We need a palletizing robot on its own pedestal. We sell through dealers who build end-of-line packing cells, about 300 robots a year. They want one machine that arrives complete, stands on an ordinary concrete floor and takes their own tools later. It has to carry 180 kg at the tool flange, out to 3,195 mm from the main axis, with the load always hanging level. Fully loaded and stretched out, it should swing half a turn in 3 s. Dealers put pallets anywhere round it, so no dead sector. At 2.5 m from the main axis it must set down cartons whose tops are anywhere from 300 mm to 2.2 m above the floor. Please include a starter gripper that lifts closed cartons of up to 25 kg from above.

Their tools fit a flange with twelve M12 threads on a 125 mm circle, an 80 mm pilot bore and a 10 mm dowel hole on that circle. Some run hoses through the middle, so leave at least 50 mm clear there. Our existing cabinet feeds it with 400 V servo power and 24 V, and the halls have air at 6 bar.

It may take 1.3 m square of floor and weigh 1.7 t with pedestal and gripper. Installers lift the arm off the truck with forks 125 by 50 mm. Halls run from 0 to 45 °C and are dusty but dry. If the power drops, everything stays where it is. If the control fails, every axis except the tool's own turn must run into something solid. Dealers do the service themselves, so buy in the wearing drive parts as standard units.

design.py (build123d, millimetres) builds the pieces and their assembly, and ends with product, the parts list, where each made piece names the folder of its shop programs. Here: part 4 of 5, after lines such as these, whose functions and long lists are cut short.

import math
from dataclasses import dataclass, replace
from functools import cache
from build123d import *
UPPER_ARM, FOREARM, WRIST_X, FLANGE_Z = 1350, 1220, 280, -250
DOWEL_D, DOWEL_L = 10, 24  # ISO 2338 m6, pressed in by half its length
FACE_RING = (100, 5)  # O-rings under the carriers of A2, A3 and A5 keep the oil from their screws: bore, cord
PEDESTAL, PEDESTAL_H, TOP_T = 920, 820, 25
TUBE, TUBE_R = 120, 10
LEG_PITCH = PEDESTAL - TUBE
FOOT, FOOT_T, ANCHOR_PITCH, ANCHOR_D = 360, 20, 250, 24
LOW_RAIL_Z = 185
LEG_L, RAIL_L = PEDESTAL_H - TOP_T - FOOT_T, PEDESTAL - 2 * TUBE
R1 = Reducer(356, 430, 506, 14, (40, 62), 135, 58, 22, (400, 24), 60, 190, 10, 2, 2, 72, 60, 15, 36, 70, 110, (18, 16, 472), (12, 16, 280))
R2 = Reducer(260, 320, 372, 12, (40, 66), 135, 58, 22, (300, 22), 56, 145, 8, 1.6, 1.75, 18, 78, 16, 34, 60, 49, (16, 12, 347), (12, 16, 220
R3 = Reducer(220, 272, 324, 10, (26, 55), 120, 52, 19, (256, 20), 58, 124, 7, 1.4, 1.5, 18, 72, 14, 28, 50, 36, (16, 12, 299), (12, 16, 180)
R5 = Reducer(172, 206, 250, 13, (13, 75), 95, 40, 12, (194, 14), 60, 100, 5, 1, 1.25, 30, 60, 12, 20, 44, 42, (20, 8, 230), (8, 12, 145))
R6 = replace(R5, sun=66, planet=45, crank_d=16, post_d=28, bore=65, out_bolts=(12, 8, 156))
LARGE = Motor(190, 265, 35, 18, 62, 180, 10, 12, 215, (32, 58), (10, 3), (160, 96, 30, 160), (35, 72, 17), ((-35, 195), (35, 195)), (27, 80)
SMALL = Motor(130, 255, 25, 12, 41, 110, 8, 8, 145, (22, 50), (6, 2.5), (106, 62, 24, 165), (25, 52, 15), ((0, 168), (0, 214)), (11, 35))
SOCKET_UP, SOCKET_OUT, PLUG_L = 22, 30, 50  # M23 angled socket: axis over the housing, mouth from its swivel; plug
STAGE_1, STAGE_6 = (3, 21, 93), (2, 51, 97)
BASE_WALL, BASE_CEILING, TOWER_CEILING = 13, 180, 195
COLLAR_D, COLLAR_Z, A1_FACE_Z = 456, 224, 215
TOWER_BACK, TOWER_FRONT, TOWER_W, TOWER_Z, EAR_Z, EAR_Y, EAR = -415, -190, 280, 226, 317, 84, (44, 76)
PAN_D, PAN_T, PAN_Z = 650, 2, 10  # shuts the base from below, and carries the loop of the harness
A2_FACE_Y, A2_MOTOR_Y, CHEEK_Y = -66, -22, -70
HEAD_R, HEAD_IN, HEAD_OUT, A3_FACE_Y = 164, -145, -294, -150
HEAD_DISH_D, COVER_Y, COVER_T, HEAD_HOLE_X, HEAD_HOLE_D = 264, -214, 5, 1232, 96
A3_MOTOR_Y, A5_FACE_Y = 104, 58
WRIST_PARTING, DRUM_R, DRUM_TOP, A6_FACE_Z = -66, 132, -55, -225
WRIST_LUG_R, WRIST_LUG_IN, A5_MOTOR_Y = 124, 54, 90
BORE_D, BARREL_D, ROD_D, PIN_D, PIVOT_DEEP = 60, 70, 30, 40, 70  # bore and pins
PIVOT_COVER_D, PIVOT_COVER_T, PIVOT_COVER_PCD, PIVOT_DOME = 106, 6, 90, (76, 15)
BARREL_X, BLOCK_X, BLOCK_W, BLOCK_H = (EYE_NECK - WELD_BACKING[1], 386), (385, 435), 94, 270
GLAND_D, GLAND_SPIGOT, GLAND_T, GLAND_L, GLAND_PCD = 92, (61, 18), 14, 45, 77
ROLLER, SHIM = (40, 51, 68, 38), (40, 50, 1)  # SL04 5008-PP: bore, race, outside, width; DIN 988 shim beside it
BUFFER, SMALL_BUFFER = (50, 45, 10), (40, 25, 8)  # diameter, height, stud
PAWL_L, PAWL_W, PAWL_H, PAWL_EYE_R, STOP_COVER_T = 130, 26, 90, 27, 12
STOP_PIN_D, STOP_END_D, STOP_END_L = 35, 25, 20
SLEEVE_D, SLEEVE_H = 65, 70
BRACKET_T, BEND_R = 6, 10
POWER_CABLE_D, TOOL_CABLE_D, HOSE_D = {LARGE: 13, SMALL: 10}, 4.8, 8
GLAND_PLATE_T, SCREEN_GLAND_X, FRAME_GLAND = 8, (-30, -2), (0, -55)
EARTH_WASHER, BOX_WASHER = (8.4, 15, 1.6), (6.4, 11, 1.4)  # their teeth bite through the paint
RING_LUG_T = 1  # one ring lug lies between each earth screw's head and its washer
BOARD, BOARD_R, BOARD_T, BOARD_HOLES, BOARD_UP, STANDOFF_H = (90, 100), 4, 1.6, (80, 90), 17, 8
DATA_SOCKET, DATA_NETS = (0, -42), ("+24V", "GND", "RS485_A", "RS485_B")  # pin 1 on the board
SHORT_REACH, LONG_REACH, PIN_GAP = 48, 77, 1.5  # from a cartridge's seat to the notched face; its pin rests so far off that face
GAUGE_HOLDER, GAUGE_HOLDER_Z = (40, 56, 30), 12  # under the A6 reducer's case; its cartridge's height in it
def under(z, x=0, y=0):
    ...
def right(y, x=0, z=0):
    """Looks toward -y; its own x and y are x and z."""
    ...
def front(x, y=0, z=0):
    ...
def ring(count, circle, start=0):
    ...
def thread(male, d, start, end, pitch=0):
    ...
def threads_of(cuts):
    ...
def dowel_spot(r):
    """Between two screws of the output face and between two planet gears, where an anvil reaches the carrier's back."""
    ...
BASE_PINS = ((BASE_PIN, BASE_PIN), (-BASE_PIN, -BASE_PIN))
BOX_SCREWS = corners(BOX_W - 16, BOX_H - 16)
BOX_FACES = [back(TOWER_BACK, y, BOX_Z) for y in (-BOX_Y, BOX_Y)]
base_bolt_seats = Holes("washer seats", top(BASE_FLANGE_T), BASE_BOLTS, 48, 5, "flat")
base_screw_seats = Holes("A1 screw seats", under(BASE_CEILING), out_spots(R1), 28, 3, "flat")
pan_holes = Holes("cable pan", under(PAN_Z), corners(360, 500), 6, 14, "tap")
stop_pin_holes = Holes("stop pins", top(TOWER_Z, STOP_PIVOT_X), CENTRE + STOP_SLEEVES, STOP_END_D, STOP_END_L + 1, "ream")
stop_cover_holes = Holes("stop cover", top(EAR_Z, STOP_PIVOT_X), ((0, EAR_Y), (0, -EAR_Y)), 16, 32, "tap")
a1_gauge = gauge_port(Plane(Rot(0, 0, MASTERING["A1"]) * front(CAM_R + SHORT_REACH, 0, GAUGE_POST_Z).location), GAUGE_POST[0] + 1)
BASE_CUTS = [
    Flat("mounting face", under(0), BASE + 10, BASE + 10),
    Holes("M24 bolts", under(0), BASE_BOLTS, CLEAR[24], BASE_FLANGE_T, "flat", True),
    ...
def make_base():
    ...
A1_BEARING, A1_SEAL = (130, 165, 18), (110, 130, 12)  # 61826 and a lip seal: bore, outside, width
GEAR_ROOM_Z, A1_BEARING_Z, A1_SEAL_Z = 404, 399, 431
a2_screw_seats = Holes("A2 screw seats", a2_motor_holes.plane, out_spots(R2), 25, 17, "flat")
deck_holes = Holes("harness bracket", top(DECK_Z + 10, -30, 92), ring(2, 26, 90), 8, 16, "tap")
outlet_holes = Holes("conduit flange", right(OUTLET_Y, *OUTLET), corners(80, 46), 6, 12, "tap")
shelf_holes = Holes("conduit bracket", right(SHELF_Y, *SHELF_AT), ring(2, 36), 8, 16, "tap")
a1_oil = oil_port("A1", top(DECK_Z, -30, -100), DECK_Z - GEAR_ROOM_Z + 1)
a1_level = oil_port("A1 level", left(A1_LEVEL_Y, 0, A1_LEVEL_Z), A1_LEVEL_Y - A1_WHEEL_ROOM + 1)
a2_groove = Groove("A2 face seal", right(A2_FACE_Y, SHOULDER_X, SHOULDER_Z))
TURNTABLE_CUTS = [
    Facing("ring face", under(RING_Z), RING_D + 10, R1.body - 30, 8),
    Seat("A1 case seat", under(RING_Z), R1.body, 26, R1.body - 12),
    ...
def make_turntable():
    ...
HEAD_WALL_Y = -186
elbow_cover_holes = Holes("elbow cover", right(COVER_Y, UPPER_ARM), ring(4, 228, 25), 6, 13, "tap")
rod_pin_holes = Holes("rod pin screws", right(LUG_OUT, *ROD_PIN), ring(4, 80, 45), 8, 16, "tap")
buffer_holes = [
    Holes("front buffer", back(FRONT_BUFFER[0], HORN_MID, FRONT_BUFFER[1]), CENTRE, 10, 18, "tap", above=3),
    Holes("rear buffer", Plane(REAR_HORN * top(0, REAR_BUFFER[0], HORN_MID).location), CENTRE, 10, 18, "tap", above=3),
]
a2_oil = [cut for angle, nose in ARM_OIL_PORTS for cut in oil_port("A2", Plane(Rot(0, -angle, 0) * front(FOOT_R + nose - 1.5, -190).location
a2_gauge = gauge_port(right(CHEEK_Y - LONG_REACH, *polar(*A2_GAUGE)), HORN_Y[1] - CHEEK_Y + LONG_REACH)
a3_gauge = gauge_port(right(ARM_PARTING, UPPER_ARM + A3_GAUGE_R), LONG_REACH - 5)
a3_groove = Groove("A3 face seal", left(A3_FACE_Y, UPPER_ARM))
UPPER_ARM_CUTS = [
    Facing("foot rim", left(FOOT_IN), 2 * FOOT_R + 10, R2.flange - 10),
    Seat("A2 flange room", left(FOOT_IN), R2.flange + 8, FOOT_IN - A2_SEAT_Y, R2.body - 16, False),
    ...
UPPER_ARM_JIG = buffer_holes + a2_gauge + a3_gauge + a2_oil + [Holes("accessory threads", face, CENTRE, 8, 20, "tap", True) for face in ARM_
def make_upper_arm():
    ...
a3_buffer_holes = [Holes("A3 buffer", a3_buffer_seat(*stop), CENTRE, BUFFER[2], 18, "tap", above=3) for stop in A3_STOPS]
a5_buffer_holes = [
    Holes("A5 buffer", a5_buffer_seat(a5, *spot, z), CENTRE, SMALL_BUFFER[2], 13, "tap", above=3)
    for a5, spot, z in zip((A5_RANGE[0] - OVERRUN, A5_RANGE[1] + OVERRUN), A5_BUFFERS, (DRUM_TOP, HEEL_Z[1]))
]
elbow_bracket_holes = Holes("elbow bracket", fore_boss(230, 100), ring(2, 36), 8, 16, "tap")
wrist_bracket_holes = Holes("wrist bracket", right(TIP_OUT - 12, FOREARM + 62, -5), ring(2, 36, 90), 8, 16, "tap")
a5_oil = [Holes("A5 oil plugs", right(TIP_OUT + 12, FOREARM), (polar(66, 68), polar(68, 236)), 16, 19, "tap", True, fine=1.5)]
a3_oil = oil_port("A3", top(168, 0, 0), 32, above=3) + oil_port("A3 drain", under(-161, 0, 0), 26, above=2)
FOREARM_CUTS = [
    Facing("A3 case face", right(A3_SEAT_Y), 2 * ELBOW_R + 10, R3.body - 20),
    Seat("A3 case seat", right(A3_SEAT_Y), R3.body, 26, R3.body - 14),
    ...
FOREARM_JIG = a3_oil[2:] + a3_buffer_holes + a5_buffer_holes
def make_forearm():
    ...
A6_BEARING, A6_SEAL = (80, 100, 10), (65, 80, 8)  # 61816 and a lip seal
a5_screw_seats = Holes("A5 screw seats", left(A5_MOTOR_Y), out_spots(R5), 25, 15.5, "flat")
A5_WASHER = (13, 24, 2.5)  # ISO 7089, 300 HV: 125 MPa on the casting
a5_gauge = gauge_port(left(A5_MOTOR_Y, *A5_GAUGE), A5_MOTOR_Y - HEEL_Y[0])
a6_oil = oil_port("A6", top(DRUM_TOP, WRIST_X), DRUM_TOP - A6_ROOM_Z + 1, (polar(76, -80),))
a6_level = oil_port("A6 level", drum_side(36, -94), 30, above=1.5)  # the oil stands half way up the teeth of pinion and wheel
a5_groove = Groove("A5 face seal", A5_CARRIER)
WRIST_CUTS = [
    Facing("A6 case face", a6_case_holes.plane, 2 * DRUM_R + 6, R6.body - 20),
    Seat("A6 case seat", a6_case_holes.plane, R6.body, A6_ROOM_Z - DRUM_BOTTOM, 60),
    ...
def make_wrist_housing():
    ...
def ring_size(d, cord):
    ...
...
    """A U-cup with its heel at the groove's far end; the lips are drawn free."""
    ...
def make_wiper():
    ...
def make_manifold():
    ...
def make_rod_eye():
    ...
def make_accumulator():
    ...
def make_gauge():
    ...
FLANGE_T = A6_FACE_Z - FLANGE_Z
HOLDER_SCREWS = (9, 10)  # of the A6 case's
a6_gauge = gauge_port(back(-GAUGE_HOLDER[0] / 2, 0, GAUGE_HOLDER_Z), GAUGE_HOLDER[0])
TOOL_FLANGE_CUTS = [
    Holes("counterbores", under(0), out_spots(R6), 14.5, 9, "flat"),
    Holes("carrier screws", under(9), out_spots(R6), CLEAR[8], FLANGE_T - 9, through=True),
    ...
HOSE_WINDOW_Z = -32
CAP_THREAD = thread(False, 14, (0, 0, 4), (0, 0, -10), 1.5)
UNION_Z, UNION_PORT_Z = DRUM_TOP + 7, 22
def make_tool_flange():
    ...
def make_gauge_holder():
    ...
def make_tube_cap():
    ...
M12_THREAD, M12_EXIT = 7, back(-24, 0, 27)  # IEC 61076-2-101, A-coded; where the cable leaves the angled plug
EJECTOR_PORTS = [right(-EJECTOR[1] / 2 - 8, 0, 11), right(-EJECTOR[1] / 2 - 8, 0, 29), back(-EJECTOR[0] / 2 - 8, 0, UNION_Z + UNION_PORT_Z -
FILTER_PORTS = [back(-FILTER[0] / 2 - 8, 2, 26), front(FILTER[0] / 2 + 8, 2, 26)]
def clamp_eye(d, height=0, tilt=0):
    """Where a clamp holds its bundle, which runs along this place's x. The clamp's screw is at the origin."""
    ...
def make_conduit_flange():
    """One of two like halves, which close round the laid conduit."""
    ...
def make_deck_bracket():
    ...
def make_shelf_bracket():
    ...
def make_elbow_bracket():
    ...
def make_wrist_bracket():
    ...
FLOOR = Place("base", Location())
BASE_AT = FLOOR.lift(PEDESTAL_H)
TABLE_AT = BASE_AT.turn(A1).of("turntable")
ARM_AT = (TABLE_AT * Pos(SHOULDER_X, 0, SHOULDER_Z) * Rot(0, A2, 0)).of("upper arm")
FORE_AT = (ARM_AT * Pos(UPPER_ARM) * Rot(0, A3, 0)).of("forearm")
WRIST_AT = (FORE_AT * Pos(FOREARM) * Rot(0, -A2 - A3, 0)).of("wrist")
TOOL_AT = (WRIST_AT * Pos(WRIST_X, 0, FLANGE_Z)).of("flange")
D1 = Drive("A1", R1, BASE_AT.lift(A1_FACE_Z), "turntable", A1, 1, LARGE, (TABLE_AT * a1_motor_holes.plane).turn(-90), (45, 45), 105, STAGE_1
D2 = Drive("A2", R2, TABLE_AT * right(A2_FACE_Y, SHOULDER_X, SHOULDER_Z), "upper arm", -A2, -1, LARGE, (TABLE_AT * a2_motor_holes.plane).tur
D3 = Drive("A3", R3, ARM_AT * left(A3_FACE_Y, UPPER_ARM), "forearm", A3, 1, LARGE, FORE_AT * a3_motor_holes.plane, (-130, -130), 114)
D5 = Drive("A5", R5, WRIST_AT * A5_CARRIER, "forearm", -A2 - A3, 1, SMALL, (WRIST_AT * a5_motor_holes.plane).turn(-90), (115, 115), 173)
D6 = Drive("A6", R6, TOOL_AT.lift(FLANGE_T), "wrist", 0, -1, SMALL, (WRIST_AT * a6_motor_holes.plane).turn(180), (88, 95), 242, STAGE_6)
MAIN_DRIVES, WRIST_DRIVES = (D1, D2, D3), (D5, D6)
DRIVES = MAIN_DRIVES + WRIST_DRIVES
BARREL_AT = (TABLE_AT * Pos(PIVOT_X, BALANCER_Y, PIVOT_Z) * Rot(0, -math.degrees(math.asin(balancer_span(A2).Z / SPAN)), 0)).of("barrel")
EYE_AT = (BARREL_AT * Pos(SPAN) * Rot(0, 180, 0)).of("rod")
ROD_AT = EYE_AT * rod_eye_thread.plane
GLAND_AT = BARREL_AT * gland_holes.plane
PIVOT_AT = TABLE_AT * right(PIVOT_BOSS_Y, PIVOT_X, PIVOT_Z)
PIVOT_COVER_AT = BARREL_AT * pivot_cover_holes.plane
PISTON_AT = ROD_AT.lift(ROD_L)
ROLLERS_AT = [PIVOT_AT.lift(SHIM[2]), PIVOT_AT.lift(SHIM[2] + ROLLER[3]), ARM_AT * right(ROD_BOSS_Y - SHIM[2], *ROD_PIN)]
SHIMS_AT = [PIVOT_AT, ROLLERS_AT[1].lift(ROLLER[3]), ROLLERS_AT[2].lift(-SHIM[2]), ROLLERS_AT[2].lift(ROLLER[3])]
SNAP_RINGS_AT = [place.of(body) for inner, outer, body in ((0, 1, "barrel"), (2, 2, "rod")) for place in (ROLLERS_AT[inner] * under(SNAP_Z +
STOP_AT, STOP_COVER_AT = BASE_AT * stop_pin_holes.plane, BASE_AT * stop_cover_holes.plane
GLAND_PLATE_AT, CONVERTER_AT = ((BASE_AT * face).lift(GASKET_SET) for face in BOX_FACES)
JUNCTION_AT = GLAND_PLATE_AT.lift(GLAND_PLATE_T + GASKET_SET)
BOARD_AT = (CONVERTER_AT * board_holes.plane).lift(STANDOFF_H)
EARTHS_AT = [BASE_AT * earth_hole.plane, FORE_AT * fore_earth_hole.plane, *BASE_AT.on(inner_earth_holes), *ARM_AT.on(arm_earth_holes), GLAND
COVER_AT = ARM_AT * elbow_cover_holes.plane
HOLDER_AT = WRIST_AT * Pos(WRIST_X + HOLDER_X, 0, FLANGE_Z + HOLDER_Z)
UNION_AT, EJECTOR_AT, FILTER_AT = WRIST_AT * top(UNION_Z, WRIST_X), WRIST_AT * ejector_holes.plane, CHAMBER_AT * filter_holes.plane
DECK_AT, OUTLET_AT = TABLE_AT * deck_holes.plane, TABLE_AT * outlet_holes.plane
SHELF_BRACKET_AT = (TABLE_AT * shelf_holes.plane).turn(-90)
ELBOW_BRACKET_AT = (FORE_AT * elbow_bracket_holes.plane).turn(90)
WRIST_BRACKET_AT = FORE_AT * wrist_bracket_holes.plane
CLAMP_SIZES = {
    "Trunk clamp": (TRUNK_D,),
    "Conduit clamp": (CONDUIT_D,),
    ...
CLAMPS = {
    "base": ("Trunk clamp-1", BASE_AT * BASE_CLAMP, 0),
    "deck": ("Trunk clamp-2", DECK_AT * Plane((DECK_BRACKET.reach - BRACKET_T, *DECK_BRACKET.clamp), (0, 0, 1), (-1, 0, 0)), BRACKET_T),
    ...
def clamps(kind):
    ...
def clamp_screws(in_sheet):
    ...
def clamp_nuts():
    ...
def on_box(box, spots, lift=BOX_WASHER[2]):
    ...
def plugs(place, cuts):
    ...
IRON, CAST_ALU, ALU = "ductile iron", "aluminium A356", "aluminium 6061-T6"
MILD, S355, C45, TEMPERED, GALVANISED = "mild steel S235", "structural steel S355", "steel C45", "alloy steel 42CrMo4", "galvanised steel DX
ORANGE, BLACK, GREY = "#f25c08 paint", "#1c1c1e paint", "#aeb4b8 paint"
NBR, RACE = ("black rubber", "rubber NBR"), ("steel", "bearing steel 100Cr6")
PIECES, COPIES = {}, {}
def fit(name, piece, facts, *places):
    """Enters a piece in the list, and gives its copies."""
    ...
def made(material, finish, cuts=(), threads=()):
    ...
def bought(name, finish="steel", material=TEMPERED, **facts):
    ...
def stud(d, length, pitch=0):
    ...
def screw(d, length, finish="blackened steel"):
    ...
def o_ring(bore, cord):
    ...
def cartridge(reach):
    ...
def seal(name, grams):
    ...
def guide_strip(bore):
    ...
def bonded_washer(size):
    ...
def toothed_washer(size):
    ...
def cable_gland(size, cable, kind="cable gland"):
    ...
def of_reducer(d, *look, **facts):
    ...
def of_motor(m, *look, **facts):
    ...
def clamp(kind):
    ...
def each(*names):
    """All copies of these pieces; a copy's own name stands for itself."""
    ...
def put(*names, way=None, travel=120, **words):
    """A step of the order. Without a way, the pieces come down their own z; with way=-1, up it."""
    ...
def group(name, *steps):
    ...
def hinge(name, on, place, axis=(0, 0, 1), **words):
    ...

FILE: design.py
def gearing(d):
    """The joints inside a drive, and the couples that lead from the axis back to the motor."""
    r, n, k = d.reducer, d.name, DRIVES.index(d)
    joints = [hinge(crank.body, d.carrier.body, crank) for crank in d.cranks]
    joints += [hinge(disc.body, d.cranks[0].body, (d.cranks[0] * Pos(0, way * r.throw, z + r.disc / 2)).of(disc.body)) for disc, way, z in zip(d.discs, (1, -1), disc_levels(r))]
    joints += [hinge(d.sun.body, d.seat.body, d.sun)]
    sun = f"{n} centre gear-1" if d.stage else f"{n} input gear-1"
    links = [
        (f"{n} disc 1", n, -d.sense * r.pins, f"{n} cycloid disc-1", f"{n} reducer case-1" if k < 3 else f"{n} reducer carrier-1"),
        (f"{n} crank 1", f"{n} disc 1", -1, f"{n} crankshaft-1", f"{n} cycloid disc-1"),
        (f"{n} crank 2", f"{n} disc 1", -1, f"{n} crankshaft-2", f"{n} cycloid disc-1"),
        (f"{n} crank 3", f"{n} disc 1", -1, f"{n} crankshaft-3", f"{n} cycloid disc-1"),
        (f"{n} disc 2", f"{n} crank 1", -1, f"{n} cycloid disc-2", f"{n} crankshaft-1"),
        (d.sun.body, f"{n} crank 1", d.sun_ratio / r.pins, sun, f"{n} crankshaft-1"),
    ]
    couples = [{"follows": a, "drive": b, "ratio": ratio, "between": between, "unit": True} for a, b, ratio, *between in links]
    if d.stage:
        joints.append(hinge(d.rotor.body, d.seat.body, d.rotor))
        couples.append({"follows": d.rotor.body, "drive": d.sun.body, "ratio": -d.stage[2] / d.stage[1], "between": [f"{n} pinion-1", f"{n} wheel-1"]})
    return joints, couples


def motor_parts(d):
    """The copies of a drive's motor: housing and rotor first."""
    size, k = ("Large", MAIN_DRIVES.index(d) + 1) if d in MAIN_DRIVES else ("Small", WRIST_DRIVES.index(d) + 1)
    return [f"{size} motor {part}-{k}" for part in ("housing", "rotor", "stator", "brake", "resolver", "cap")] + [f"{size} motor {part}-{2 * k - j}" for part in ("bearing", "socket") for j in (1, 0)]


def motor_steps(d):
    """The motor gets its O-ring and gear on the bench, and then goes into its seat."""
    size, k = motor_parts(d)[0].split()[0], int(motor_parts(d)[0][-1])
    bench = [
        put(*motor_parts(d)),
        put(f"{size} motor O-ring-{k}", way=-1),
        put(f"{d.name} pinion" if d.stage else f"{d.name} input gear", way=-1),
        put(f"Gear set screw-{DRIVES.index(d) + 1}", travel=20),
    ]
    out, *hatch = {"A1": (15, (0, 0, 300)), "A2": (140, (-60, 0, -17), (-110, 0, 0), (0, 0, 300))}.get(d.name, (15,))  # through the turntable's hatch
    plugging = [{"put": [copy], "path": [COPIES[copy].way(out), *(TABLE_AT.way(*move) for move in hatch)]} for copy in (f"{use} plug-{DRIVES.index(d) + 1}" for use in ("Resolver", "Power"))]
    return [group(f"{d.name} motor", *bench), put(f"@{d.name} motor", way=d.seat.way(z=1), travel=500), put(*each(f"{size} motor screw")[4 * k - 4 : 4 * k], travel=300), *plugging]


def reducer_steps(d):
    """A reducer as it comes, with what is fitted to it on the bench."""
    n = d.name
    steps = [put(*(f"{n} {part}" for part in ("reducer case", "reducer carrier", "main bearing", "output seal", "cycloid disc", "crankshaft", "centre gear", "centre bearing")))]
    steps += [put(f"Carrier dowel-{DRIVES.index(d) + 1}", way=-1), put(f"{n} case O-ring", travel=200)]  # the dowel first, while the carrier's back is open to an anvil
    if d.stage:
        steps += [put(f"{n} cable tube", way=-1, travel=260), put(f"{n} wheel"), put(f"{n} top bearing inner ring", f"{n} top bearing outer ring"), put(f"Drain plug-{1 + (d is D6)}", travel=20)]
    return steps


# ================================================================ wiring
# Rails, all from the cabinet, which is left out:
#   400 V, 14 A (42 A peak) for each of A1 to A3, and 6 A (19 A peak) for A5 and A6: servo drives, motor cable socket, one power cable a motor
#   24 V, 1.2 A for each brake: the drives' brake outputs, on two cores of the same cables; the cabinet's stop circuit cuts drives and brakes
#   24 V, 0.4 A for the resolver converter: data socket, fuse F1; each motor's resolver and temperature sensor reach J2 to J6 by one cable
#   24 V, 0.2 A for the ejector's valve and vacuum switch: tool socket, tool cable; its 6 bar air comes by the hose from the air inlet
# Earth: each wire has a ring lug and a screw of its own. Gland plate, socket frame and upper arm are wired to the base, the forearm to the upper arm;
#   turntable and wrist are earthed through their motors' PE cores.
# Screens: those of the power cables are gripped all round at both ends, by the EMC glands in the gland plate and by the clamps of the motors' plugs;
#   those of the resolver cables reach the converter box through the board's spacers.
# A1: in a greased sleeve, the trunk lies in a loose loop on the cable pan and then rises on the axis; its 1480 mm take 125 degrees of twist a metre.
# A3: the elbow loop is wide enough for the 98 mm bend radius of its thickest cable over the whole range
CONDUIT, FORE_CONDUIT = "conduit 42", "conduit 31"
TRUNK_LOOP = [(105, -178, 42), (210, -162, 35), (290, -105, 31), (315, -10, 30), (265, 75, 35), (175, 105, 58), (85, 85, 102), (22, 42, 170), (0, 8, 265)]


def hold(name):
    copy, place, _ = CLAMPS[name]
    eye = place * clamp_eye(*CLAMP_SIZES[copy.rsplit("-", 1)[0]])
    return {"by": copy, "at": eye.at(), "along": eye.way(1)}


def port(copy, by, place, z=0, **words):
    return {"on": copy, "by": by, "at": place.at(z=z), "out": place.way(z=1), **words}


def grip(copy):
    """A gland or a flange round the cable."""
    return {"by": copy, "at": COPIES[copy].at(z=13), "along": COPIES[copy].way(z=1)}


def ring_lug(k, *way):
    washer = COPIES[f"Earth washer-{k}"]
    return {"on": f"Earth screw-{k}", "by": "ring M8", "at": washer.at(z=EARTH_WASHER[2]), "out": washer.way(*way), "row": washer.way(z=1)}


def earth(a, b, mm2=10):
    return ["PE", f"{a}.1", f"{b}.1", f"{mm2} mm2 green-yellow flex"]

def harnesses():
    base, table, arm, fore, wrist, tool = (place.at for place in (BASE_AT, TABLE_AT, ARM_AT, FORE_AT, WRIST_AT, TOOL_AT))
    insert, in_box = COPIES["Motor cable socket-1"] * under(-8), {"fitted_in_place": True, "after": "Junction gasket-2"}
    ends = {
        "tool": port("Tool socket-1", "solder", COPIES["Tool socket-1"] * under(-9), **in_box),
        "inlet": port("Air inlet-1", "fitting", COPIES["Air inlet-1"] * under(-20), **in_box),
        "air": port("Ejector-1", "fitting", EJECTOR_AT * EJECTOR_PORTS[0]),
        "valve": port("Ejector-1", "M12 4", COPIES["Ejector plug-1"] * M12_EXIT, drawn="Ejector plug-1", after="Ejector plug-1"),
        "base_earth": ring_lug(3, -1),
        "arm_earth_in": ring_lug(6, 0.9, 0.44),
        "arm_earth_out": ring_lug(7, 0.97, -0.24),
        "fore_earth": ring_lug(2, 0.8, 0.6),
    }
    holds = {name: hold(name) for name in CLAMPS} | {"outlet": grip("Conduit flange-1"), "tool_gland": grip("Cable gland-1"), "hose_gland": grip("Hose gland-1")}
    holds["base"]["after"] = "Junction screw-1"  # until then the A1 loop gives the boxes their slack
    wires, entries = [earth("base_earth", "arm_earth_in"), earth("arm_earth_out", "fore_earth")], []
    cables = [
        {"kind": "PU hose 8x6", "d": HOSE_D, "from": "inlet", "to": "air"},
        {"kind": "4x0.25 robot cable", "d": TOOL_CABLE_D, "from": "tool", "to": "valve", "cores": cores(("TOOL_24V", "VALVE", "TOOL_0V", "VACUUM_OK"), ("brown", "white", "blue", "black"), [0.2] * 4)},
    ]
    for k, (d, gland) in enumerate(zip(DRIVES, each("Large screen gland", "Small screen gland"))):
        n, (mm2, phase) = d.name, (4, 14) if d.motor is LARGE else (1.5, 6)
        for use, socket, copy, pins in zip(("Power", "Resolver"), d.sockets, motor_parts(d)[-2:], (6, 12)):
            ends[f"{n}_{use.lower()}"] = port(copy, f"M23 {pins}", socket * front(SOCKET_OUT + PLUG_L, 0, SOCKET_UP), drawn=f"{use} plug-{k + 1}", keyed="axis number on the sleeve")
        ends[f"{n}_input"] = {"board": "Converter board-1", "ref": f"J{k + 2}", "keyed": "axis number on sleeve and board", "fitted_in_place": True}
        ends[f"{n}_module"] = port("Junction box-1", "heavy-duty", insert * Pos(0, screen_gland_holes.spots[k][1]), drawn="Motor cable socket-1", amps=40, mm2=6, keyed="axis number on the module", **in_box)
        ends[f"{n}_jacket"] = {"on": gland, "by": "strip", "at": COPIES[gland].at(z=-GLAND_PLATE_T - 3), "along": COPIES[gland].way(z=1)}
        holds[f"{n}_gland"] = grip(gland)
        nets, amps = (f"{n}_U", f"{n}_V", "PE", f"{n}_BRAKE+", f"{n}_BRAKE-", f"{n}_W"), (phase, phase, 0, 1.2, 1.2, phase)  # M23 5 + PE: the third contact is the leading earth
        power = cores(nets, ("brown", "black", "green-yellow", "red", "blue", "grey"), amps)
        wires += [[net, f"{n}_module.{pin}", f"{n}_jacket.{pin}", f"{mm2} mm2 {colour} 600 V", load] for net, pin, _, colour, load in power]
        cables += [
            {"kind": f"6x{mm2} screened torsion robot cable", "d": POWER_CABLE_D[d.motor], "from": f"{n}_jacket", "to": f"{n}_power", "cores": power},
            {"kind": "8x0.14 screened twisted-pair robot cable", "d": 5.4, "from": f"{n}_input", "to": f"{n}_resolver", "cores": cores(resolver_nets(n), ("black", "white", "brown", "green", "yellow", "grey", "pink", "blue", "red"), [0] + [0.05] * 8)},
        ]
        entries += [
            [f"{n}_module", (40, 44)[k % 2], f"{n}_jacket", 24, f"{n}_gland", (372, 358, 376, 368, 392)[k], "base"],
            [f"{n}_input", 475 + 6 * k, base(-360, 80, 103 + 12 * k), base(-285, 0, 70 + 5 * k), base(-215, -125, 48), "base"],
        ]
    runs = [
        *entries,
        ["tool", 59, "tool_gland", 360, "base"],
        ["inlet", 49, "hose_gland", 340, base(-320, -98, 85), base(-215, -145, 58), "base"],
        ["base_earth", 310, base(-250, -50, 110), base(-200, -150, 60), "base"],
        {"via": ["base", 1480, *(base(*spot) for spot in TRUNK_LOOP), base(0, 0, 500), "deck"], "cover": "sleeve"},
        ["deck", 450, table(15, -25, 815), table(15, -100, 820), table(-80, -117, 755), "A1_power"],
        ["deck", 260, table(-10, -35, 800), table(-35, -100, 765), "A1_resolver"],
        ["deck", 350, table(50, 22, 825), table(157, 70, 805), "A2_power"],
        ["deck", 405, table(85, 20, 820), table(206, 65, 800), "A2_resolver"],
        {"via": ["deck", 905, table(-30, 35, 815), table(-105, 100, 795), table(-180, 125, 675), table(-275, 110, 580), table(-325, 0, 540), table(-325, -150, 530), "outlet"], "cover": "braid"},
        {"via": ["outlet", 380, table(-315, -320, 490), table(-230, -378, 410), "shelf"], "cover": CONDUIT},
        {"via": ["shelf", 715, table(90, -415, 410), table(220, -455, 460), table(305, -465, 560), table(320, -425, 665), "foot"], "cover": CONDUIT},
        {"via": ["foot", 1385, arm(120, -300, -65), arm(300, -280, -50), arm(700, -280, 0), arm(1120, -250, -20), arm(1240, -242, -20), arm(1305, -245, 5), "head"], "cover": "braid"},
        ["foot", 195, arm(95, -315, -70), arm(120, -298, -80), "arm_earth_in"],
        ["foot", 240, arm(95, -320, -75), arm(105, -305, -120), arm(65, -294, -140), "arm_earth_out"],
        {"via": ["head", 675, arm(1303, -370, 50), arm(1298, -475, -7), arm(1254, -510, -115), arm(1205, -460, -214), arm(1184, -352, -267), "elbow"], "cover": CONDUIT},
        {"via": ["elbow", 323, fore(252, -185, 152), fore(284, -135, 102), fore(346, -128, 52), "fore1", 548, fore(700, -160, 30), "fore2", 392, fore(1160, -205, -20), "tip"], "cover": FORE_CONDUIT},
        ["elbow", 305, fore(262, -150, 140), fore(320, -112, 70), "fore_earth"],
        {"via": ["elbow", 310, fore(222, -160, 180), fore(200, -80, 205), "pad"], "cover": "braid"},
        ["pad", 720, fore(200, 130, 160), fore(215, 170, -40), fore(170, 170, -150), "A3_power"],
        ["pad", 545, fore(195, 120, 160), fore(195, 170, 0), fore(160, 190, -80), "A3_resolver"],
        ["tip", 760, wrist(225, -205, -135), wrist(170, -185, -262), wrist(85, -125, -185), wrist(135, -125, -70), "drum"],
        ["drum", 412, wrist(238, -25, -32), wrist(228, 30, -15), wrist(172, 108, 55), wrist(140, 190, 87), "A5_power"],
        ["drum", 448, wrist(235, 20, -5), wrist(165, 110, 40), wrist(140, 230, 80), "A5_resolver"],
        ["drum", 248, wrist(243, -10, -10), wrist(220, 15, 55), wrist(185, 35, 105), "A6_power"],
        ["drum", 268, wrist(240, -15, -5), wrist(222, 12, 70), wrist(185, 38, 140), "A6_resolver"],
        ["drum", 228, wrist(275, -62, -40), wrist(335, -100, -44), "air"],
        ["drum", 146, wrist(275, -52, -25), "valve"],
    ]
    frame = port("Motor cable socket-1", "ferrule", insert * Pos(14, 50), **in_box)
    data = {"socket": port("Data socket-1", "lead", COPIES["Data socket-1"] * under(-9)), "board": {"board": "Converter board-1", "ref": "J1"}}
    return [
        {"name": "Arm", "after": "Power plug-5", "ends": ends, "holds": holds, "runs": runs, "cables": cables, "wires": wires},
        {"name": "Plate earth", "after": "Power plug-5", "ends": {"plate": ring_lug(8, -1), "base": ring_lug(5, -1)}, "runs": [["plate", 290, base(-385, -62, 168), base(-300, 10, 160), "base"]], "wires": [earth("plate", "base")]},
        {"name": "Frame earth", "after": "Power plug-5", "ends": {"frame": frame, "base": ring_lug(4, -1)}, "holds": {"gland": grip("Cable gland-2")}, "runs": [["frame", 59, "gland", 295, base(-340, -55, 55), base(-280, 10, 105), "base"]], "wires": [earth("frame", "base", 6)]},
        {"name": "Data", "after": "Board screw-4", "ends": data, "runs": [{"via": ["socket", 132, CONVERTER_AT.at(2, -35, 16), CONVERTER_AT.at(4, 40, 8), "board"], "cover": "twisted"}], "wires": [[net, f"socket.{pin}", f"board.{pin}", f"AWG22 {colour}", amps] for net, pin, _, colour, amps in cores(DATA_NETS, ("red", "black", "green", "yellow"), (0.4, 0.4, 0.05, 0.05))]},
        hose("Ejector hose", port("Ejector-1", "fitting", EJECTOR_AT * EJECTOR_PORTS[2]), port("Union housing-1", "fitting", UNION_AT * front(28, 0, UNION_PORT_Z)), 39),
        hose("Wrist hose", port("Union rotor-1", "fitting", UNION_AT * under(-20)), port("Vacuum filter-1", "fitting", FILTER_AT * FILTER_PORTS[0], after="Spacer screw-1"), 415, tool(0, 0, 10), tool(-45, 0, HOSE_WINDOW_Z), tool(-130, -25, HOSE_WINDOW_Z), after="Clamp screw-6"),
        hose("Gripper hose", port("Vacuum filter-1", "fitting", FILTER_AT * FILTER_PORTS[1]), port("Chamber fitting-1", "fitting", COPIES["Chamber fitting-1"], 16), 200, tool(75, -60, -30), tool(95, -5, -12)),
    ]


def cores(nets, colours, amps):
    return [[net, str(k + 1), str(k + 1), colour, load] for k, (net, colour, load) in enumerate(zip(nets, colours, amps))]


def hose(name, a, b, *way, **words):
    return {"name": name, **words, "ends": {"a": a, "b": b}, "runs": [["a", *way, "b"]], "cables": [{"kind": "PU hose 8x6", "d": HOSE_D, "from": "a", "to": "b"}]}


if __name__ == "__main__":
    feet = [FLOOR.turn(90 * k) * Pos(LEG_PITCH / 2, LEG_PITCH / 2) for k in range(4)]
    assembly = Compound(children=[
        # ---- pedestal
        *fit("Foot plate", make_foot_plate(), made(MILD, GREY), *feet),  # Foot plate
        *fit("Leg", make_leg(), made(MILD, GREY), *(foot.lift(FOOT_T) * Rot(0, -90, 0) for foot in feet)),  # Leg
        *fit("Gusset", make_gusset(), made(MILD, GREY), *(foot.turn(angle) * right(FOOT_T / 2, TUBE / 2, FOOT_T) for foot in feet for angle in (0, 90))),  # Gusset
        *fit("Rail", make_rail(), made(MILD, GREY), *(foot * under(z, -TUBE / 2 - RAIL_L) for z in (LOW_RAIL_Z, PEDESTAL_H - TOP_T - TUBE / 2) for foot in feet)),  # Rail
        *fit("Top plate", make_top_plate(), made(MILD, GREY, TOP_PLATE_HOLES), BASE_AT.lift(-TOP_T)),  # Top plate
        *fit("Round pin", make_round_pin(), made(C45, "blackened steel"), BASE_AT * Pos(*BASE_PINS[0])),  # Round pin
        *fit("Flattened pin", make_flattened_pin(), made(C45, "blackened steel"), (BASE_AT * Pos(*BASE_PINS[1])).turn(-45)),  # Flattened pin
        *fit("Base washer", make_ring(25, 44, 4), {"bought": "ISO7089 M24", "finish": "blackened steel"}, *BASE_AT.on(base_bolt_seats, -base_bolt_seats.depth)),  # Base washer
        *fit("Base bolt", make_hex_bolt(), {"bought": "ISO4017 M24x55", "finish": "blackened steel"}, *BASE_AT.on(base_bolt_seats, 4 - base_bolt_seats.depth)),  # Base bolt
        # ---- links
        *fit("Base", make_base(), made(IRON, BLACK, BASE_CUTS + a1_gauge), BASE_AT),  # Base
        *fit("Turntable", make_turntable(), made(IRON, ORANGE, TURNTABLE_CUTS), TABLE_AT),  # Turntable
        *fit("Upper arm", make_upper_arm(), made(IRON, ORANGE, UPPER_ARM_CUTS + UPPER_ARM_JIG), ARM_AT),  # Upper arm
        *fit("Forearm", make_forearm(), made(CAST_ALU, ORANGE, FOREARM_CUTS + FOREARM_JIG), FORE_AT),  # Forearm
        *fit("Wrist housing", make_wrist_housing(), made(CAST_ALU, ORANGE, WRIST_CUTS + a6_level), WRIST_AT),  # Wrist housing
        *fit("Tool flange", make_tool_flange(), made(TEMPERED, "blackened steel", TOOL_FLANGE_CUTS), TOOL_AT),  # Tool flange
        *fit("Elbow cover", make_elbow_cover(), made(S355, ORANGE), COVER_AT),  # Elbow cover
        *fit("Elbow cover screw", *screw(6, 16), *ARM_AT.on(elbow_cover_holes, COVER_T)),  # Elbow cover screw
        # ---- A1 reducer
        *fit("A1 reducer case", make_reducer_case(R1), of_reducer(D1, ORANGE, threads=threads_of(drain(R1))), D1.case),  # A1 reducer case
        *fit("A1 reducer carrier", make_reducer_carrier(R1), of_reducer(D1, threads=threads_of(carrier_holes(R1))), D1.carrier),  # A1 reducer carrier
        *fit("A1 main bearing", make_main_bearing(R1), of_reducer(D1), *D1.bearings),  # A1 main bearing
        *fit("A1 output seal", make_lip_seal(R1.out, R1.bearing[0], 10), of_reducer(D1, *NBR, grams=R1.out // 2), D1.case.lift(R1.case_z + 1)),  # A1 output seal
        *fit("A1 cycloid disc", make_cycloid_disc(R1), of_reducer(D1), *D1.discs),  # A1 cycloid disc
        *fit("A1 crankshaft", make_crankshaft(R1), of_reducer(D1), *D1.cranks),  # A1 crankshaft
        *fit("A1 centre gear", make_centre_gear(R1), of_reducer(D1), D1.sun),  # A1 centre gear
        *fit("A1 centre bearing", make_ball_bearing(*A1_BEARING), of_reducer(D1), D1.carrier.lift(R1.length - A1_BEARING[2])),  # A1 centre bearing
        *fit("A1 wheel", make_wheel(STAGE_1, R1), of_reducer(D1), D1.sun.lift(wheel_seat(R1)[0])),  # A1 wheel
        *fit("A1 pinion", make_pinion(STAGE_1, LARGE), of_reducer(D1, threads=hub_screw(LARGE).threads()), D1.rotor),  # A1 pinion
        *fit("A1 top bearing inner ring", make_inner_ring(*A1_BEARING), bought("ball bearing 61826", *RACE), D1.sun.lift(HOLLOW[R1][1])),  # A1 top bearing inner ring
        *fit("A1 top bearing outer ring", make_outer_ring(*A1_BEARING), bought("ball bearing 61826", *RACE), D1.case.lift(HOLLOW[R1][1])),  # A1 top bearing outer ring
        *fit("A1 cable tube", make_a1_cable_tube(), made(C45, "steel"), D1.carrier),  # A1 cable tube
        *fit("A1 tube seal", make_lip_seal(*A1_SEAL), bought("radial shaft seal %g x %g x %g" % A1_SEAL, *NBR, grams=70), TABLE_AT * under(A1_SEAL_Z)),  # A1 tube seal
        *fit("A1 case O-ring", *o_ring(*ring_size(R1.body, CORD)), D1.case.lift(R1.flange_z[1] + CASE_GROOVE)),  # A1 case O-ring
        *fit("A1 case screw", *screw(16, 50, ORANGE), *D1.case_screws),  # A1 case screw
        *fit("A1 carrier screw", *screw(16, 55), *D1.carrier_screws(A1_FACE_Z - BASE_CEILING - base_screw_seats.depth)),  # A1 carrier screw
        # ---- A2 reducer
        *fit("A2 reducer case", make_reducer_case(R2), of_reducer(D2), D2.case),  # A2 reducer case
        *fit("A2 reducer carrier", make_reducer_carrier(R2), of_reducer(D2, threads=threads_of(carrier_holes(R2))), D2.carrier),  # A2 reducer carrier
        *fit("A2 main bearing", make_main_bearing(R2), of_reducer(D2), *D2.bearings),  # A2 main bearing
        *fit("A2 output seal", make_lip_seal(R2.out, R2.bearing[0], 10), of_reducer(D2, *NBR, grams=R2.out // 2), D2.case.lift(R2.case_z + 1)),  # A2 output seal
        *fit("A2 cycloid disc", make_cycloid_disc(R2), of_reducer(D2), *D2.discs),  # A2 cycloid disc
        *fit("A2 crankshaft", make_crankshaft(R2), of_reducer(D2), *D2.cranks),  # A2 crankshaft
        *fit("A2 input gear", make_input_gear(*D2.input_gear), of_reducer(D2, threads=hub_screw(D2.motor).threads()), D2.rotor),  # A2 input gear
        *fit("A2 case O-ring", *o_ring(*ring_size(R2.body, CORD)), D2.case.lift(R2.flange_z[1] + CASE_GROOVE)),  # A2 case O-ring
        *fit("A2 case screw", *screw(12, 50), *D2.case_screws),  # A2 case screw
        *fit("A2 carrier screw", *screw(16, 50), *D2.carrier_screws(A2_MOTOR_Y - A2_FACE_Y - a2_screw_seats.depth)),  # A2 carrier screw
        # ---- A3 reducer
        *fit("A3 reducer case", make_reducer_case(R3), of_reducer(D3, ORANGE), D3.case),  # A3 reducer case
        *fit("A3 reducer carrier", make_reducer_carrier(R3), of_reducer(D3, threads=threads_of(carrier_holes(R3))), D3.carrier),  # A3 reducer carrier
        *fit("A3 main bearing", make_main_bearing(R3), of_reducer(D3), *D3.bearings),  # A3 main bearing
        *fit("A3 output seal", make_lip_seal(R3.out, R3.bearing[0], 10), of_reducer(D3, *NBR, grams=R3.out // 2), D3.case.lift(R3.case_z + 1)),  # A3 output seal
        *fit("A3 cycloid disc", make_cycloid_disc(R3), of_reducer(D3), *D3.discs),  # A3 cycloid disc
        *fit("A3 crankshaft", make_crankshaft(R3), of_reducer(D3), *D3.cranks),  # A3 crankshaft
        *fit("A3 input gear", make_input_gear(*D3.input_gear), of_reducer(D3, threads=hub_screw(D3.motor).threads()), D3.rotor),  # A3 input gear
        *fit("A3 case O-ring", *o_ring(*ring_size(R3.body, CORD)), D3.case.lift(R3.flange_z[1] + CASE_GROOVE)),  # A3 case O-ring
        *fit("A3 case screw", *screw(12, 55, ORANGE), *D3.case_screws),  # A3 case screw
        *fit("A3 carrier screw", *screw(16, 60), *D3.carrier_screws(A3_FACE_Y - HEAD_WALL_Y)),  # A3 carrier screw
        # ---- A5 reducer
        *fit("A5 reducer case", make_reducer_case(R5), of_reducer(D5, ORANGE), D5.case),  # A5 reducer case
        *fit("A5 reducer carrier", make_reducer_carrier(R5), of_reducer(D5, threads=threads_of(carrier_holes(R5))), D5.carrier),  # A5 reducer carrier
        *fit("A5 main bearing", make_main_bearing(R5), of_reducer(D5), *D5.bearings),  # A5 main bearing
        *fit("A5 output seal", make_lip_seal(R5.out, R5.bearing[0], 10), of_reducer(D5, *NBR, grams=R5.out // 2), D5.case.lift(R5.case_z + 1)),  # A5 output seal
        *fit("A5 cycloid disc", make_cycloid_disc(R5), of_reducer(D5), *D5.discs),  # A5 cycloid disc
        *fit("A5 crankshaft", make_crankshaft(R5), of_reducer(D5), *D5.cranks),  # A5 crankshaft
        *fit("A5 input gear", make_input_gear(*D5.input_gear), of_reducer(D5, threads=hub_screw(D5.motor).threads()), D5.rotor),  # A5 input gear
        *fit("A5 case O-ring", *o_ring(*ring_size(R5.body, CORD)), D5.case.lift(R5.flange_z[1] + CASE_GROOVE)),  # A5 case O-ring
        *fit("A5 case screw", *screw(8, 80, ORANGE), *D5.case_screws),  # A5 case screw
        *fit("A5 carrier washer", make_ring(*A5_WASHER), {"bought": "ISO7089 M12", "finish": "blackened steel"}, *D5.carrier_screws(A5_MOTOR_Y - A5_FACE_Y - a5_screw_seats.depth)),  # A5 carrier washer
        *fit("A5 carrier screw", *screw(12, 40), *D5.carrier_screws(A5_MOTOR_Y - A5_FACE_Y - a5_screw_seats.depth + A5_WASHER[2])),  # A5 carrier screw
        # ---- A6 reducer
        *fit("A6 reducer case", make_reducer_case(R6), of_reducer(D6, ORANGE, threads=threads_of(drain(R6))), D6.case),  # A6 reducer case
        *fit("A6 reducer carrier", make_reducer_carrier(R6), of_reducer(D6, threads=threads_of(carrier_holes(R6))), D6.carrier),  # A6 reducer carrier
        *fit("A6 main bearing", make_main_bearing(R6), of_reducer(D6), *D6.bearings),  # A6 main bearing
        *fit("A6 output seal", make_lip_seal(R6.out, R6.bearing[0], 10), of_reducer(D6, *NBR, grams=R6.out // 2), D6.case.lift(R6.case_z + 1)),  # A6 output seal
        *fit("A6 cycloid disc", make_cycloid_disc(R6), of_reducer(D6), *D6.discs),  # A6 cycloid disc
        *fit("A6 crankshaft", make_crankshaft(R6), of_reducer(D6), *D6.cranks),  # A6 crankshaft
        *fit("A6 centre gear", make_centre_gear(R6), of_reducer(D6), D6.sun),  # A6 centre gear
        *fit("A6 centre bearing", make_ball_bearing(*A6_BEARING), of_reducer(D6), D6.carrier.lift(R6.length - A6_BEARING[2])),  # A6 centre bearing
        *fit("A6 wheel", make_wheel(STAGE_6, R6), of_reducer(D6), D6.sun.lift(wheel_seat(R6)[0])),  # A6 wheel
        *fit("A6 pinion", make_pinion(STAGE_6, SMALL), of_reducer(D6, threads=hub_screw(SMALL).threads()), D6.rotor),  # A6 pinion
        *fit("A6 top bearing inner ring", make_inner_ring(*A6_BEARING), bought("ball bearing 61816", *RACE), D6.sun.lift(HOLLOW[R6][1])),  # A6 top bearing inner ring
        *fit("A6 top bearing outer ring", make_outer_ring(*A6_BEARING), bought("ball bearing 61816", *RACE), D6.case.lift(HOLLOW[R6][1])),  # A6 top bearing outer ring
        *fit("A6 cable tube", make_a6_cable_tube(), made(C45, "steel"), D6.carrier),  # A6 cable tube
        *fit("A6 tube seal", make_lip_seal(*A6_SEAL), bought("radial shaft seal %g x %g x %g" % A6_SEAL, *NBR, grams=22), WRIST_AT * under(DRUM_TOP, WRIST_X)),  # A6 tube seal
        *fit("A6 case O-ring", *o_ring(*ring_size(R6.body, CORD)), D6.case.lift(R6.flange_z[1] + CASE_GROOVE)),  # A6 case O-ring
        *fit("A6 case screw", *screw(8, 80, ORANGE), *(place for k, place in enumerate(D6.case_screws) if k not in HOLDER_SCREWS)),  # A6 case screw
        *fit("A6 carrier screw", *screw(8, 30), *D6.carrier_screws(FLANGE_T - TOOL_FLANGE_CUTS[0].depth)),  # A6 carrier screw
        *fit("Carrier O-ring", *o_ring(*FACE_RING), TABLE_AT * a2_groove.ring_at, ARM_AT * a3_groove.ring_at, WRIST_AT * a5_groove.ring_at),  # Carrier O-ring
        *fit("Carrier dowel", make_dowel(), {"bought": "ISO2338 10x24"}, *(d.carrier * Pos(*dowel_spot(d.reducer)[0], -DOWEL_L / 2) for d in DRIVES)),  # Carrier dowel
        *fit("Gear set screw", make_set_screw(6, 6), {"bought": "ISO4026 M6x6"}, *(d.rotor.on(hub_screw(d.motor), -1)[0] for d in DRIVES)),  # Gear set screw
        # ---- large motors
        *fit("Large motor housing", make_motor_housing(LARGE), of_motor(LARGE, BLACK, ALU, grams=5200), *(d.seat for d in MAIN_DRIVES)),  # Large motor housing
        *fit("Large motor rotor", make_motor_rotor(LARGE), of_motor(LARGE, grams=7500), *(d.rotor for d in MAIN_DRIVES)),  # Large motor rotor
        *fit("Large motor stator", make_motor_stator(LARGE), of_motor(LARGE, "copper", "copper", grams=8000), *(d.seat for d in MAIN_DRIVES)),  # Large motor stator
        *fit("Large motor brake", make_motor_brake(LARGE), of_motor(LARGE, grams=2000), *(d.seat for d in MAIN_DRIVES)),  # Large motor brake
        *fit("Large motor resolver", make_resolver(LARGE), of_motor(LARGE, grams=180), *(d.seat for d in MAIN_DRIVES)),  # Large motor resolver
        *fit("Large motor cap", make_motor_cap(LARGE), of_motor(LARGE, BLACK, ALU, grams=260), *(d.seat for d in MAIN_DRIVES)),  # Large motor cap
        *fit("Large motor bearing", make_ball_bearing(*LARGE.bearing), of_motor(LARGE, *RACE, grams=290), *(d.seat.lift(z) for d in MAIN_DRIVES for z in (0, rear_bearing_z(LARGE)))),  # Large motor bearing
        *fit("Large motor socket", make_motor_socket(), of_motor(LARGE, "nickel", "zinc", grams=90, threads=plug_thread(True)), *(socket for d in MAIN_DRIVES for socket in d.sockets)),  # Large motor socket
        *fit("Large motor O-ring", *o_ring(*ring_size(LARGE.pilot, CORD)), *(d.seat.lift(-LARGE.pilot_h / 2) for d in MAIN_DRIVES)),  # Large motor O-ring
        *fit("Large motor screw", *screw(12, 35), *(d.seat * Pos(*spot, LARGE.flange_t) for d in MAIN_DRIVES for spot in ring(4, LARGE.circle, 45))),  # Large motor screw
        # ---- small motors
        *fit("Small motor housing", make_motor_housing(SMALL), of_motor(SMALL, BLACK, ALU, grams=2500), *(d.seat for d in WRIST_DRIVES)),  # Small motor housing
        *fit("Small motor rotor", make_motor_rotor(SMALL), of_motor(SMALL, grams=3700), *(d.rotor for d in WRIST_DRIVES)),  # Small motor rotor
        *fit("Small motor stator", make_motor_stator(SMALL), of_motor(SMALL, "copper", "copper", grams=4000), *(d.seat for d in WRIST_DRIVES)),  # Small motor stator
        *fit("Small motor brake", make_motor_brake(SMALL), of_motor(SMALL, grams=800), *(d.seat for d in WRIST_DRIVES)),  # Small motor brake
        *fit("Small motor resolver", make_resolver(SMALL), of_motor(SMALL, grams=100), *(d.seat for d in WRIST_DRIVES)),  # Small motor resolver
        *fit("Small motor cap", make_motor_cap(SMALL), of_motor(SMALL, BLACK, ALU, grams=100), *(d.seat for d in WRIST_DRIVES)),  # Small motor cap
        *fit("Small motor bearing", make_ball_bearing(*SMALL.bearing), of_motor(SMALL, *RACE, grams=130), *(d.seat.lift(z) for d in WRIST_DRIVES for z in (0, rear_bearing_z(SMALL)))),  # Small motor bearing
        *fit("Small motor socket", make_motor_socket(), of_motor(SMALL, "nickel", "zinc", grams=90, threads=plug_thread(True)), *(socket for d in WRIST_DRIVES for socket in d.sockets)),  # Small motor socket
        *fit("Small motor O-ring", *o_ring(*ring_size(SMALL.pilot, CORD)), *(d.seat.lift(-SMALL.pilot_h / 2) for d in WRIST_DRIVES)),  # Small motor O-ring
        *fit("Small motor screw", *screw(8, 25), *(d.seat * Pos(*spot, SMALL.flange_t) for d in WRIST_DRIVES for spot in ring(4, SMALL.circle, 45))),  # Small motor screw
        *fit("Power plug", make_motor_plug(), bought("M23 power plug with screen clamp, 6 pins, 30 A 630 V", "nickel", "zinc", grams=120, threads=plug_thread(False)), *(d.sockets[0] for d in DRIVES)),  # Power plug
        *fit("Resolver plug", make_motor_plug(), bought("M23 signal plug, 12 pins", "nickel", "zinc", grams=110, threads=plug_thread(False)), *(d.sockets[1] for d in DRIVES)),  # Resolver plug
        # ---- stops, plugs and cartridges
        *fit("Trailing stop", make_trailing_stop(), made(C45, "blackened steel"), STOP_AT.of("trailing stop")),  # Trailing stop
        *fit("Stop pin", make_stop_pin(), made(TEMPERED, "blackened steel"), *BASE_AT.on(stop_pin_holes)),  # Stop pin
        *fit("Stop sleeve", make_stop_sleeve(), bought(f"polyurethane buffer sleeve {SLEEVE_D} x {SLEEVE_H} for a {STOP_PIN_D} mm pin", "white plastic", "TPU", grams=200), *BASE_AT.on(stop_pin_holes, EAR_Z - TOWER_Z - SLEEVE_H - 3)[1:]),  # Stop sleeve
        *fit("Stop cover", make_stop_cover(), made(S355, BLACK), STOP_COVER_AT),  # Stop cover
        *fit("Stop cover screw", *screw(16, 40), *BASE_AT.on(stop_cover_holes, STOP_COVER_T)),  # Stop cover screw

        *fit("Buffer", make_buffer(*BUFFER), bought("polyurethane buffer 50 x 45 with M10 stud", "white plastic", "TPU", grams=130, threads=stud(BUFFER[2], 12)), *plugs(ARM_AT, buffer_holes), *plugs(FORE_AT, a3_buffer_holes)),  # Buffer
        *fit("Wrist buffer", make_buffer(*SMALL_BUFFER), bought("polyurethane buffer 40 x 25 with M8 stud", "white plastic", "TPU", grams=55, threads=stud(SMALL_BUFFER[2], 12)), *plugs(FORE_AT, a5_buffer_holes)),  # Wrist buffer
        *fit("Oil plug", make_set_screw(16, 10), bought("DIN 906 plug M16 x 1.5", "zinc steel", threads=stud(16, 10, 1.5)), *plugs(BARREL_AT, block_plugs), *plugs(TABLE_AT, a1_oil + a1_level), *plugs(ARM_AT, a2_oil), *plugs(FORE_AT, a3_oil + a5_oil), *plugs(WRIST_AT, a6_oil + a6_level)),  # Oil plug
        *fit("Drain plug", make_set_screw(10, 8), bought("magnetic plug DIN 906 M10 x 1", "zinc steel", threads=stud(10, 8, 1)), *plugs(D1.case, drain(R1)), *plugs(D6.case, drain(R6))),  # Drain plug
        *fit("Short cartridge", *cartridge(SHORT_REACH), *plugs(BASE_AT, a1_gauge), *plugs(WRIST_AT, a5_gauge), *plugs(HOLDER_AT, a6_gauge)),  # Short cartridge
        *fit("Long cartridge", *cartridge(LONG_REACH), *plugs(ARM_AT, a2_gauge + a3_gauge)),  # Long cartridge
        *fit("Gauge holder", make_gauge_holder(), made(C45, ORANGE, a6_gauge), HOLDER_AT),  # Gauge holder
        *fit("Gauge holder screw", *screw(8, 110, ORANGE), *(D6.case_screws[k].lift(GAUGE_HOLDER[2]) for k in HOLDER_SCREWS)),  # Gauge holder screw
        # ---- counterbalance
        *fit("Rear eye", make_rear_eye(), made(S355, BLACK, REAR_EYE_CUTS), BARREL_AT),  # Rear eye
        *fit("Barrel", make_barrel(), made(S355, BLACK), BARREL_AT * front(BARREL_X[0])),  # Barrel
        *fit("Manifold", make_manifold(), made(S355, BLACK, MANIFOLD_CUTS + GLAND_SEAT), BARREL_AT),  # Manifold
        *fit("Gland", make_gland(), made(IRON, BLACK), GLAND_AT),  # Gland
        *fit("Gland O-ring", *o_ring(*ring_size(GLAND_SPIGOT[0], CORD)), GLAND_AT.lift(-GLAND_SPIGOT[1] / 2)),  # Gland O-ring
        *fit("Rod seal", make_cup_seal(ROD_D), seal("U-cup rod seal 30 x 40 x 7.3, 400 bar", 4), GLAND_AT.lift(ROD_CUP_Z)),  # Rod seal
        *fit("Rod wiper", make_wiper(), seal("rod wiper 30 x 38", 3), GLAND_AT.lift(WIPER_Z)),  # Rod wiper
        *fit("Rod guide", *guide_strip(ROD_D), *(GLAND_AT.lift(z) for z in ROD_GUIDE_Z)),  # Rod guide
        *fit("Gland screw", *screw(8, 30), *BARREL_AT.on(gland_holes, GLAND_T)),  # Gland screw
        *fit("Piston rod", make_piston_rod(), made(TEMPERED, "chrome", threads=ROD_THREADS), ROD_AT),  # Piston rod
        *fit("Piston", make_piston(), made(IRON, "cast iron", [piston_thread]), PISTON_AT),  # Piston
        *fit("Piston seal", make_cup_seal(BORE_D - 2 * CUP[0]), seal("U-cup piston seal 60 x 50 x 7.3, 400 bar", 6), PISTON_AT.lift(PISTON_CUP_Z)),  # Piston seal
        *fit("Piston guide", *guide_strip(BORE_D - 2 * GUIDE[0]), *(PISTON_AT.lift(z) for z in PISTON_GUIDE_Z)),  # Piston guide
        *fit("Rod eye", make_rod_eye(), made(S355, BLACK, ROD_EYE_CUTS), EYE_AT),  # Rod eye
        *fit("Accumulator", make_accumulator(), bought("diaphragm accumulator 0.98 l 330 bar, charged to 107 bar, M18 x 1.5", BLACK, grams=4500, threads=stud(18, 13, 1.5)), *BARREL_AT.on(accumulator_ports, LARGE_PORT_SEAL[2])),  # Accumulator
        *fit("Accumulator seal", *bonded_washer(LARGE_PORT_SEAL), *BARREL_AT.on(accumulator_ports)),  # Accumulator seal
        *fit("Pressure gauge", make_gauge(), bought("pressure gauge 63 mm, 0 to 400 bar, M14 x 1.5", "stainless steel", "stainless steel 304", grams=210, threads=stud(14, 13, 1.5)), BARREL_AT.on(gauge_ports, SMALL_PORT_SEAL[2])[0]),  # Pressure gauge
        *fit("Filling valve", make_fitting(14, 13, 19, 8, (22, 18)), bought("filling coupling M14 x 1.5 with cap", "yellow plastic", threads=stud(14, 13, 1.5)), BARREL_AT.on(gauge_ports, SMALL_PORT_SEAL[2])[1]),  # Filling valve
        *fit("Bursting disc", make_fitting(14, 13, 19, 8), bought("bursting disc plug 330 bar, M14 x 1.5", "zinc steel", threads=stud(14, 13, 1.5)), *BARREL_AT.on(burst_port, SMALL_PORT_SEAL[2])),  # Bursting disc
        *fit("Port seal", *bonded_washer(SMALL_PORT_SEAL), *BARREL_AT.on(gauge_ports), *BARREL_AT.on(burst_port)),  # Port seal
        *fit("Eye bearing inner ring", make_roller_race(), bought("sealed cylindrical roller bearing SL04 5008-PP", *RACE), *ROLLERS_AT),  # Eye bearing inner ring
        *fit("Eye bearing outer ring", make_roller_ring(), bought("sealed cylindrical roller bearing SL04 5008-PP", *RACE), *(place.of(body) for place, body in zip(ROLLERS_AT, ("barrel", "barrel", "rod")))),  # Eye bearing outer ring
        *fit("Snap ring", make_snap_ring(), bought("snap ring WRE 68", "blackened steel", "spring steel", flexible=True), *SNAP_RINGS_AT),  # Snap ring
        *fit("Grease nipple", make_grease_nipple(), bought("grease nipple DIN 71412 A M8 x 1", "zinc steel", threads=stud(8, 5.5, 1)), *plugs(BARREL_AT, rear_eye_grease), *plugs(ARM_AT * rod_pin_holes.plane, rod_pin_grease)),  # Grease nipple
        *fit("Shim washer", make_ring(*SHIM), bought("shim washer DIN 988 40 x 50 x 1"), *SHIMS_AT),  # Shim washer
        *fit("Pivot pin", make_pivot_pin(), made(TEMPERED, "blackened steel"), PIVOT_AT),  # Pivot pin
        *fit("Pivot screw", *screw(12, 120), PIVOT_AT.lift(PIVOT_SCREW_Z)),  # Pivot screw
        *fit("Pivot cover", make_pivot_cover(), made(ALU, BLACK), PIVOT_COVER_AT),  # Pivot cover
        *fit("Pivot cover screw", *screw(6, 16, "zinc steel"), *BARREL_AT.on(pivot_cover_holes, PIVOT_COVER_T)),  # Pivot cover screw
        *fit("Rod pin", make_rod_pin(), made(TEMPERED, "blackened steel"), ARM_AT * rod_pin_holes.plane),  # Rod pin
        *fit("Rod pin screw", *screw(8, 20), *ARM_AT.on(rod_pin_holes, ROD_PIN_CUTS[0].depth)),  # Rod pin screw
        # ---- boxes at the rear of the base
        *fit("Junction gasket", make_junction_gasket(), made("rubber NBR", "black rubber"), BASE_AT * BOX_FACES[0], GLAND_PLATE_AT.lift(GLAND_PLATE_T)),  # Junction gasket
        *fit("Gland plate", make_gland_plate(), made(MILD, "zinc steel", GLAND_PLATE_CUTS), GLAND_PLATE_AT),  # Gland plate
        *fit("Large screen gland", *cable_gland(20, POWER_CABLE_D[LARGE], "EMC cable gland with screen contact spring"), *GLAND_PLATE_AT.on(screen_gland_holes)[:3]),  # Large screen gland
        *fit("Small screen gland", *cable_gland(20, POWER_CABLE_D[SMALL], "EMC cable gland with screen contact spring"), *GLAND_PLATE_AT.on(screen_gland_holes)[3:]),  # Small screen gland
        *fit("Cable gland", *cable_gland(12, TOOL_CABLE_D), *GLAND_PLATE_AT.on(thin_gland_holes)),  # Cable gland
        *fit("Hose gland", *cable_gland(16, HOSE_D), *GLAND_PLATE_AT.on(hose_gland_hole)),  # Hose gland
        *fit("Converter gasket", make_converter_gasket(), made("rubber NBR", "black rubber"), BASE_AT * BOX_FACES[1]),  # Converter gasket
        *fit("Junction box", make_junction_box(), made(ALU, BLACK, JUNCTION_CUTS), JUNCTION_AT),  # Junction box
        *fit("Converter box", make_converter_box(), made(ALU, BLACK, CONVERTER_CUTS), CONVERTER_AT),  # Converter box
        *fit("Box washer", *toothed_washer(BOX_WASHER), *on_box(JUNCTION_AT, PLATE_SCREWS + BOX_SCREWS, 0), *on_box(CONVERTER_AT, BOX_SCREWS, 0)),  # Box washer
        *fit("Box screw", *screw(6, 60, "zinc steel"), *on_box(CONVERTER_AT, BOX_SCREWS)),  # Box screw
        *fit("Junction screw", *screw(6, 70, "zinc steel"), *on_box(JUNCTION_AT, BOX_SCREWS)),  # Junction screw
        *fit("Gland plate screw", *screw(6, 55, "zinc steel"), *on_box(JUNCTION_AT, PLATE_SCREWS)),  # Gland plate screw
        *fit("Motor cable socket", make_motor_cable_socket(), bought("heavy-duty modular socket, size 24B, 30 contacts, 40 A 690 V", "grey paint", "aluminium A380", grams=420), JUNCTION_AT * motor_socket_holes.plane),  # Motor cable socket
        *fit("Socket screw", *screw(4, 12), *JUNCTION_AT.on(motor_socket_holes, 5)),  # Socket screw
        *fit("Tool socket", make_fitting(16, 9, 19, 5, (12, 13)), bought("M12 panel socket with solder cups, 4 pins, M16 x 1.5", "nickel", "brass C360", grams=25, threads=stud(16, 9, 1.5)), JUNCTION_AT.on(tool_socket_holes)[0]),  # Tool socket
        *fit("Air inlet", make_hose_fitting(16, 20, 19, 5, (15, 14)), bought("push-in bulkhead fitting 8 mm, M16 x 1.5", "nickel", "brass C360", grams=35, threads=stud(16, 20, 1.5)), JUNCTION_AT.on(tool_socket_holes)[1]),  # Air inlet
        *fit("Data socket", make_fitting(20, 9, 25, 6, (23, 20)), bought("M23 panel socket, 12 pins, M20 x 1.5", "nickel", "zinc", grams=60, threads=stud(20, 9, 1.5)), *CONVERTER_AT.on(data_socket_hole)),  # Data socket
        *fit("Standoff", make_standoff(), bought("hexagon spacer M3 x 8, male and female", "brass", "brass C360", grams=2, threads=[*stud(3, 4.5), thread(False, 3, (0, 0, STANDOFF_H), (0, 0, STANDOFF_H - 6))]), *CONVERTER_AT.on(board_holes)),  # Standoff
        *fit("Converter board", make_converter_board(), made("FR4", "green"), BOARD_AT),  # Converter board
        *fit("Board screw", *screw(3, 6, "zinc steel"), *CONVERTER_AT.on(board_holes, STANDOFF_H + BOARD_T)),  # Board screw
        # ---- what holds the harness
        *fit("Cable pan", make_cable_pan(), made(GALVANISED, "zinc steel"), BASE_AT * pan_holes.plane),  # Cable pan
        *fit("Pan screw", *screw(6, 12, "zinc steel"), *BASE_AT.on(pan_holes, PAN_T)),  # Pan screw
        *fit("Deck bracket", make_deck_bracket(), made(S355, "zinc steel"), DECK_AT),  # Deck bracket
        *fit("Shelf bracket", make_shelf_bracket(), made(S355, BLACK), SHELF_BRACKET_AT),  # Shelf bracket
        *fit("Elbow bracket", make_elbow_bracket(), made(S355, BLACK), ELBOW_BRACKET_AT),  # Elbow bracket
        *fit("Wrist bracket", make_wrist_bracket(), made(S355, "zinc steel"), WRIST_BRACKET_AT),  # Wrist bracket
        *fit("Bracket screw", *screw(8, 20, "zinc steel"), *TABLE_AT.on(deck_holes, BRACKET_T), *TABLE_AT.on(shelf_holes, BRACKET_T), *FORE_AT.on(elbow_bracket_holes, BRACKET_T), *FORE_AT.on(wrist_bracket_holes, BRACKET_T)),  # Bracket screw
        *fit("Trunk clamp", *clamp("Trunk clamp"), *clamps("Trunk clamp")),  # Trunk clamp
        *fit("Conduit clamp", *clamp("Conduit clamp"), *clamps("Conduit clamp")),  # Conduit clamp
        *fit("Shoulder holder", *clamp("Shoulder holder"), *clamps("Shoulder holder")),  # Shoulder holder
        *fit("Elbow holder", *clamp("Elbow holder"), *clamps("Elbow holder")),  # Elbow holder
        *fit("Forearm clamp", *clamp("Forearm clamp"), *clamps("Forearm clamp")),  # Forearm clamp
        *fit("Branch clamp", *clamp("Branch clamp"), *clamps("Branch clamp")),  # Branch clamp
        *fit("Wrist clamp", *clamp("Wrist clamp"), *clamps("Wrist clamp")),  # Wrist clamp
        *fit("Clamp bolt", *screw(8, 30, "zinc steel"), *clamp_screws(True)),  # Clamp bolt
        *fit("Clamp nut", make_lock_nut(), {"bought": "ISO7040 M8", "finish": "zinc steel"}, *clamp_nuts()),  # Clamp nut
        *fit("Clamp screw", *screw(8, 25, "zinc steel"), *clamp_screws(False)),  # Clamp screw
        *fit("Conduit flange", make_conduit_flange(), bought("two-part flange for corrugated conduit 56 mm", "black plastic", "PA6", grams=43), OUTLET_AT, OUTLET_AT.turn(180)),  # Conduit flange
        *fit("Conduit flange screw", *screw(6, 16), *TABLE_AT.on(outlet_holes, 7)),  # Conduit flange screw
        *fit("Earth screw", *screw(8, 16, "zinc steel"), *(place.lift(EARTH_WASHER[2] + RING_LUG_T * bool(k)) for k, place in enumerate(EARTHS_AT))),  # Earth screw
        *fit("Earth washer", *toothed_washer(EARTH_WASHER), *EARTHS_AT),  # Earth washer
        # ---- vacuum gripper
        *fit("Tube cap", make_tube_cap(), made(ALU, "aluminium", threads=[CAP_THREAD]), D6.carrier.lift(A6_TUBE_L)),  # Tube cap
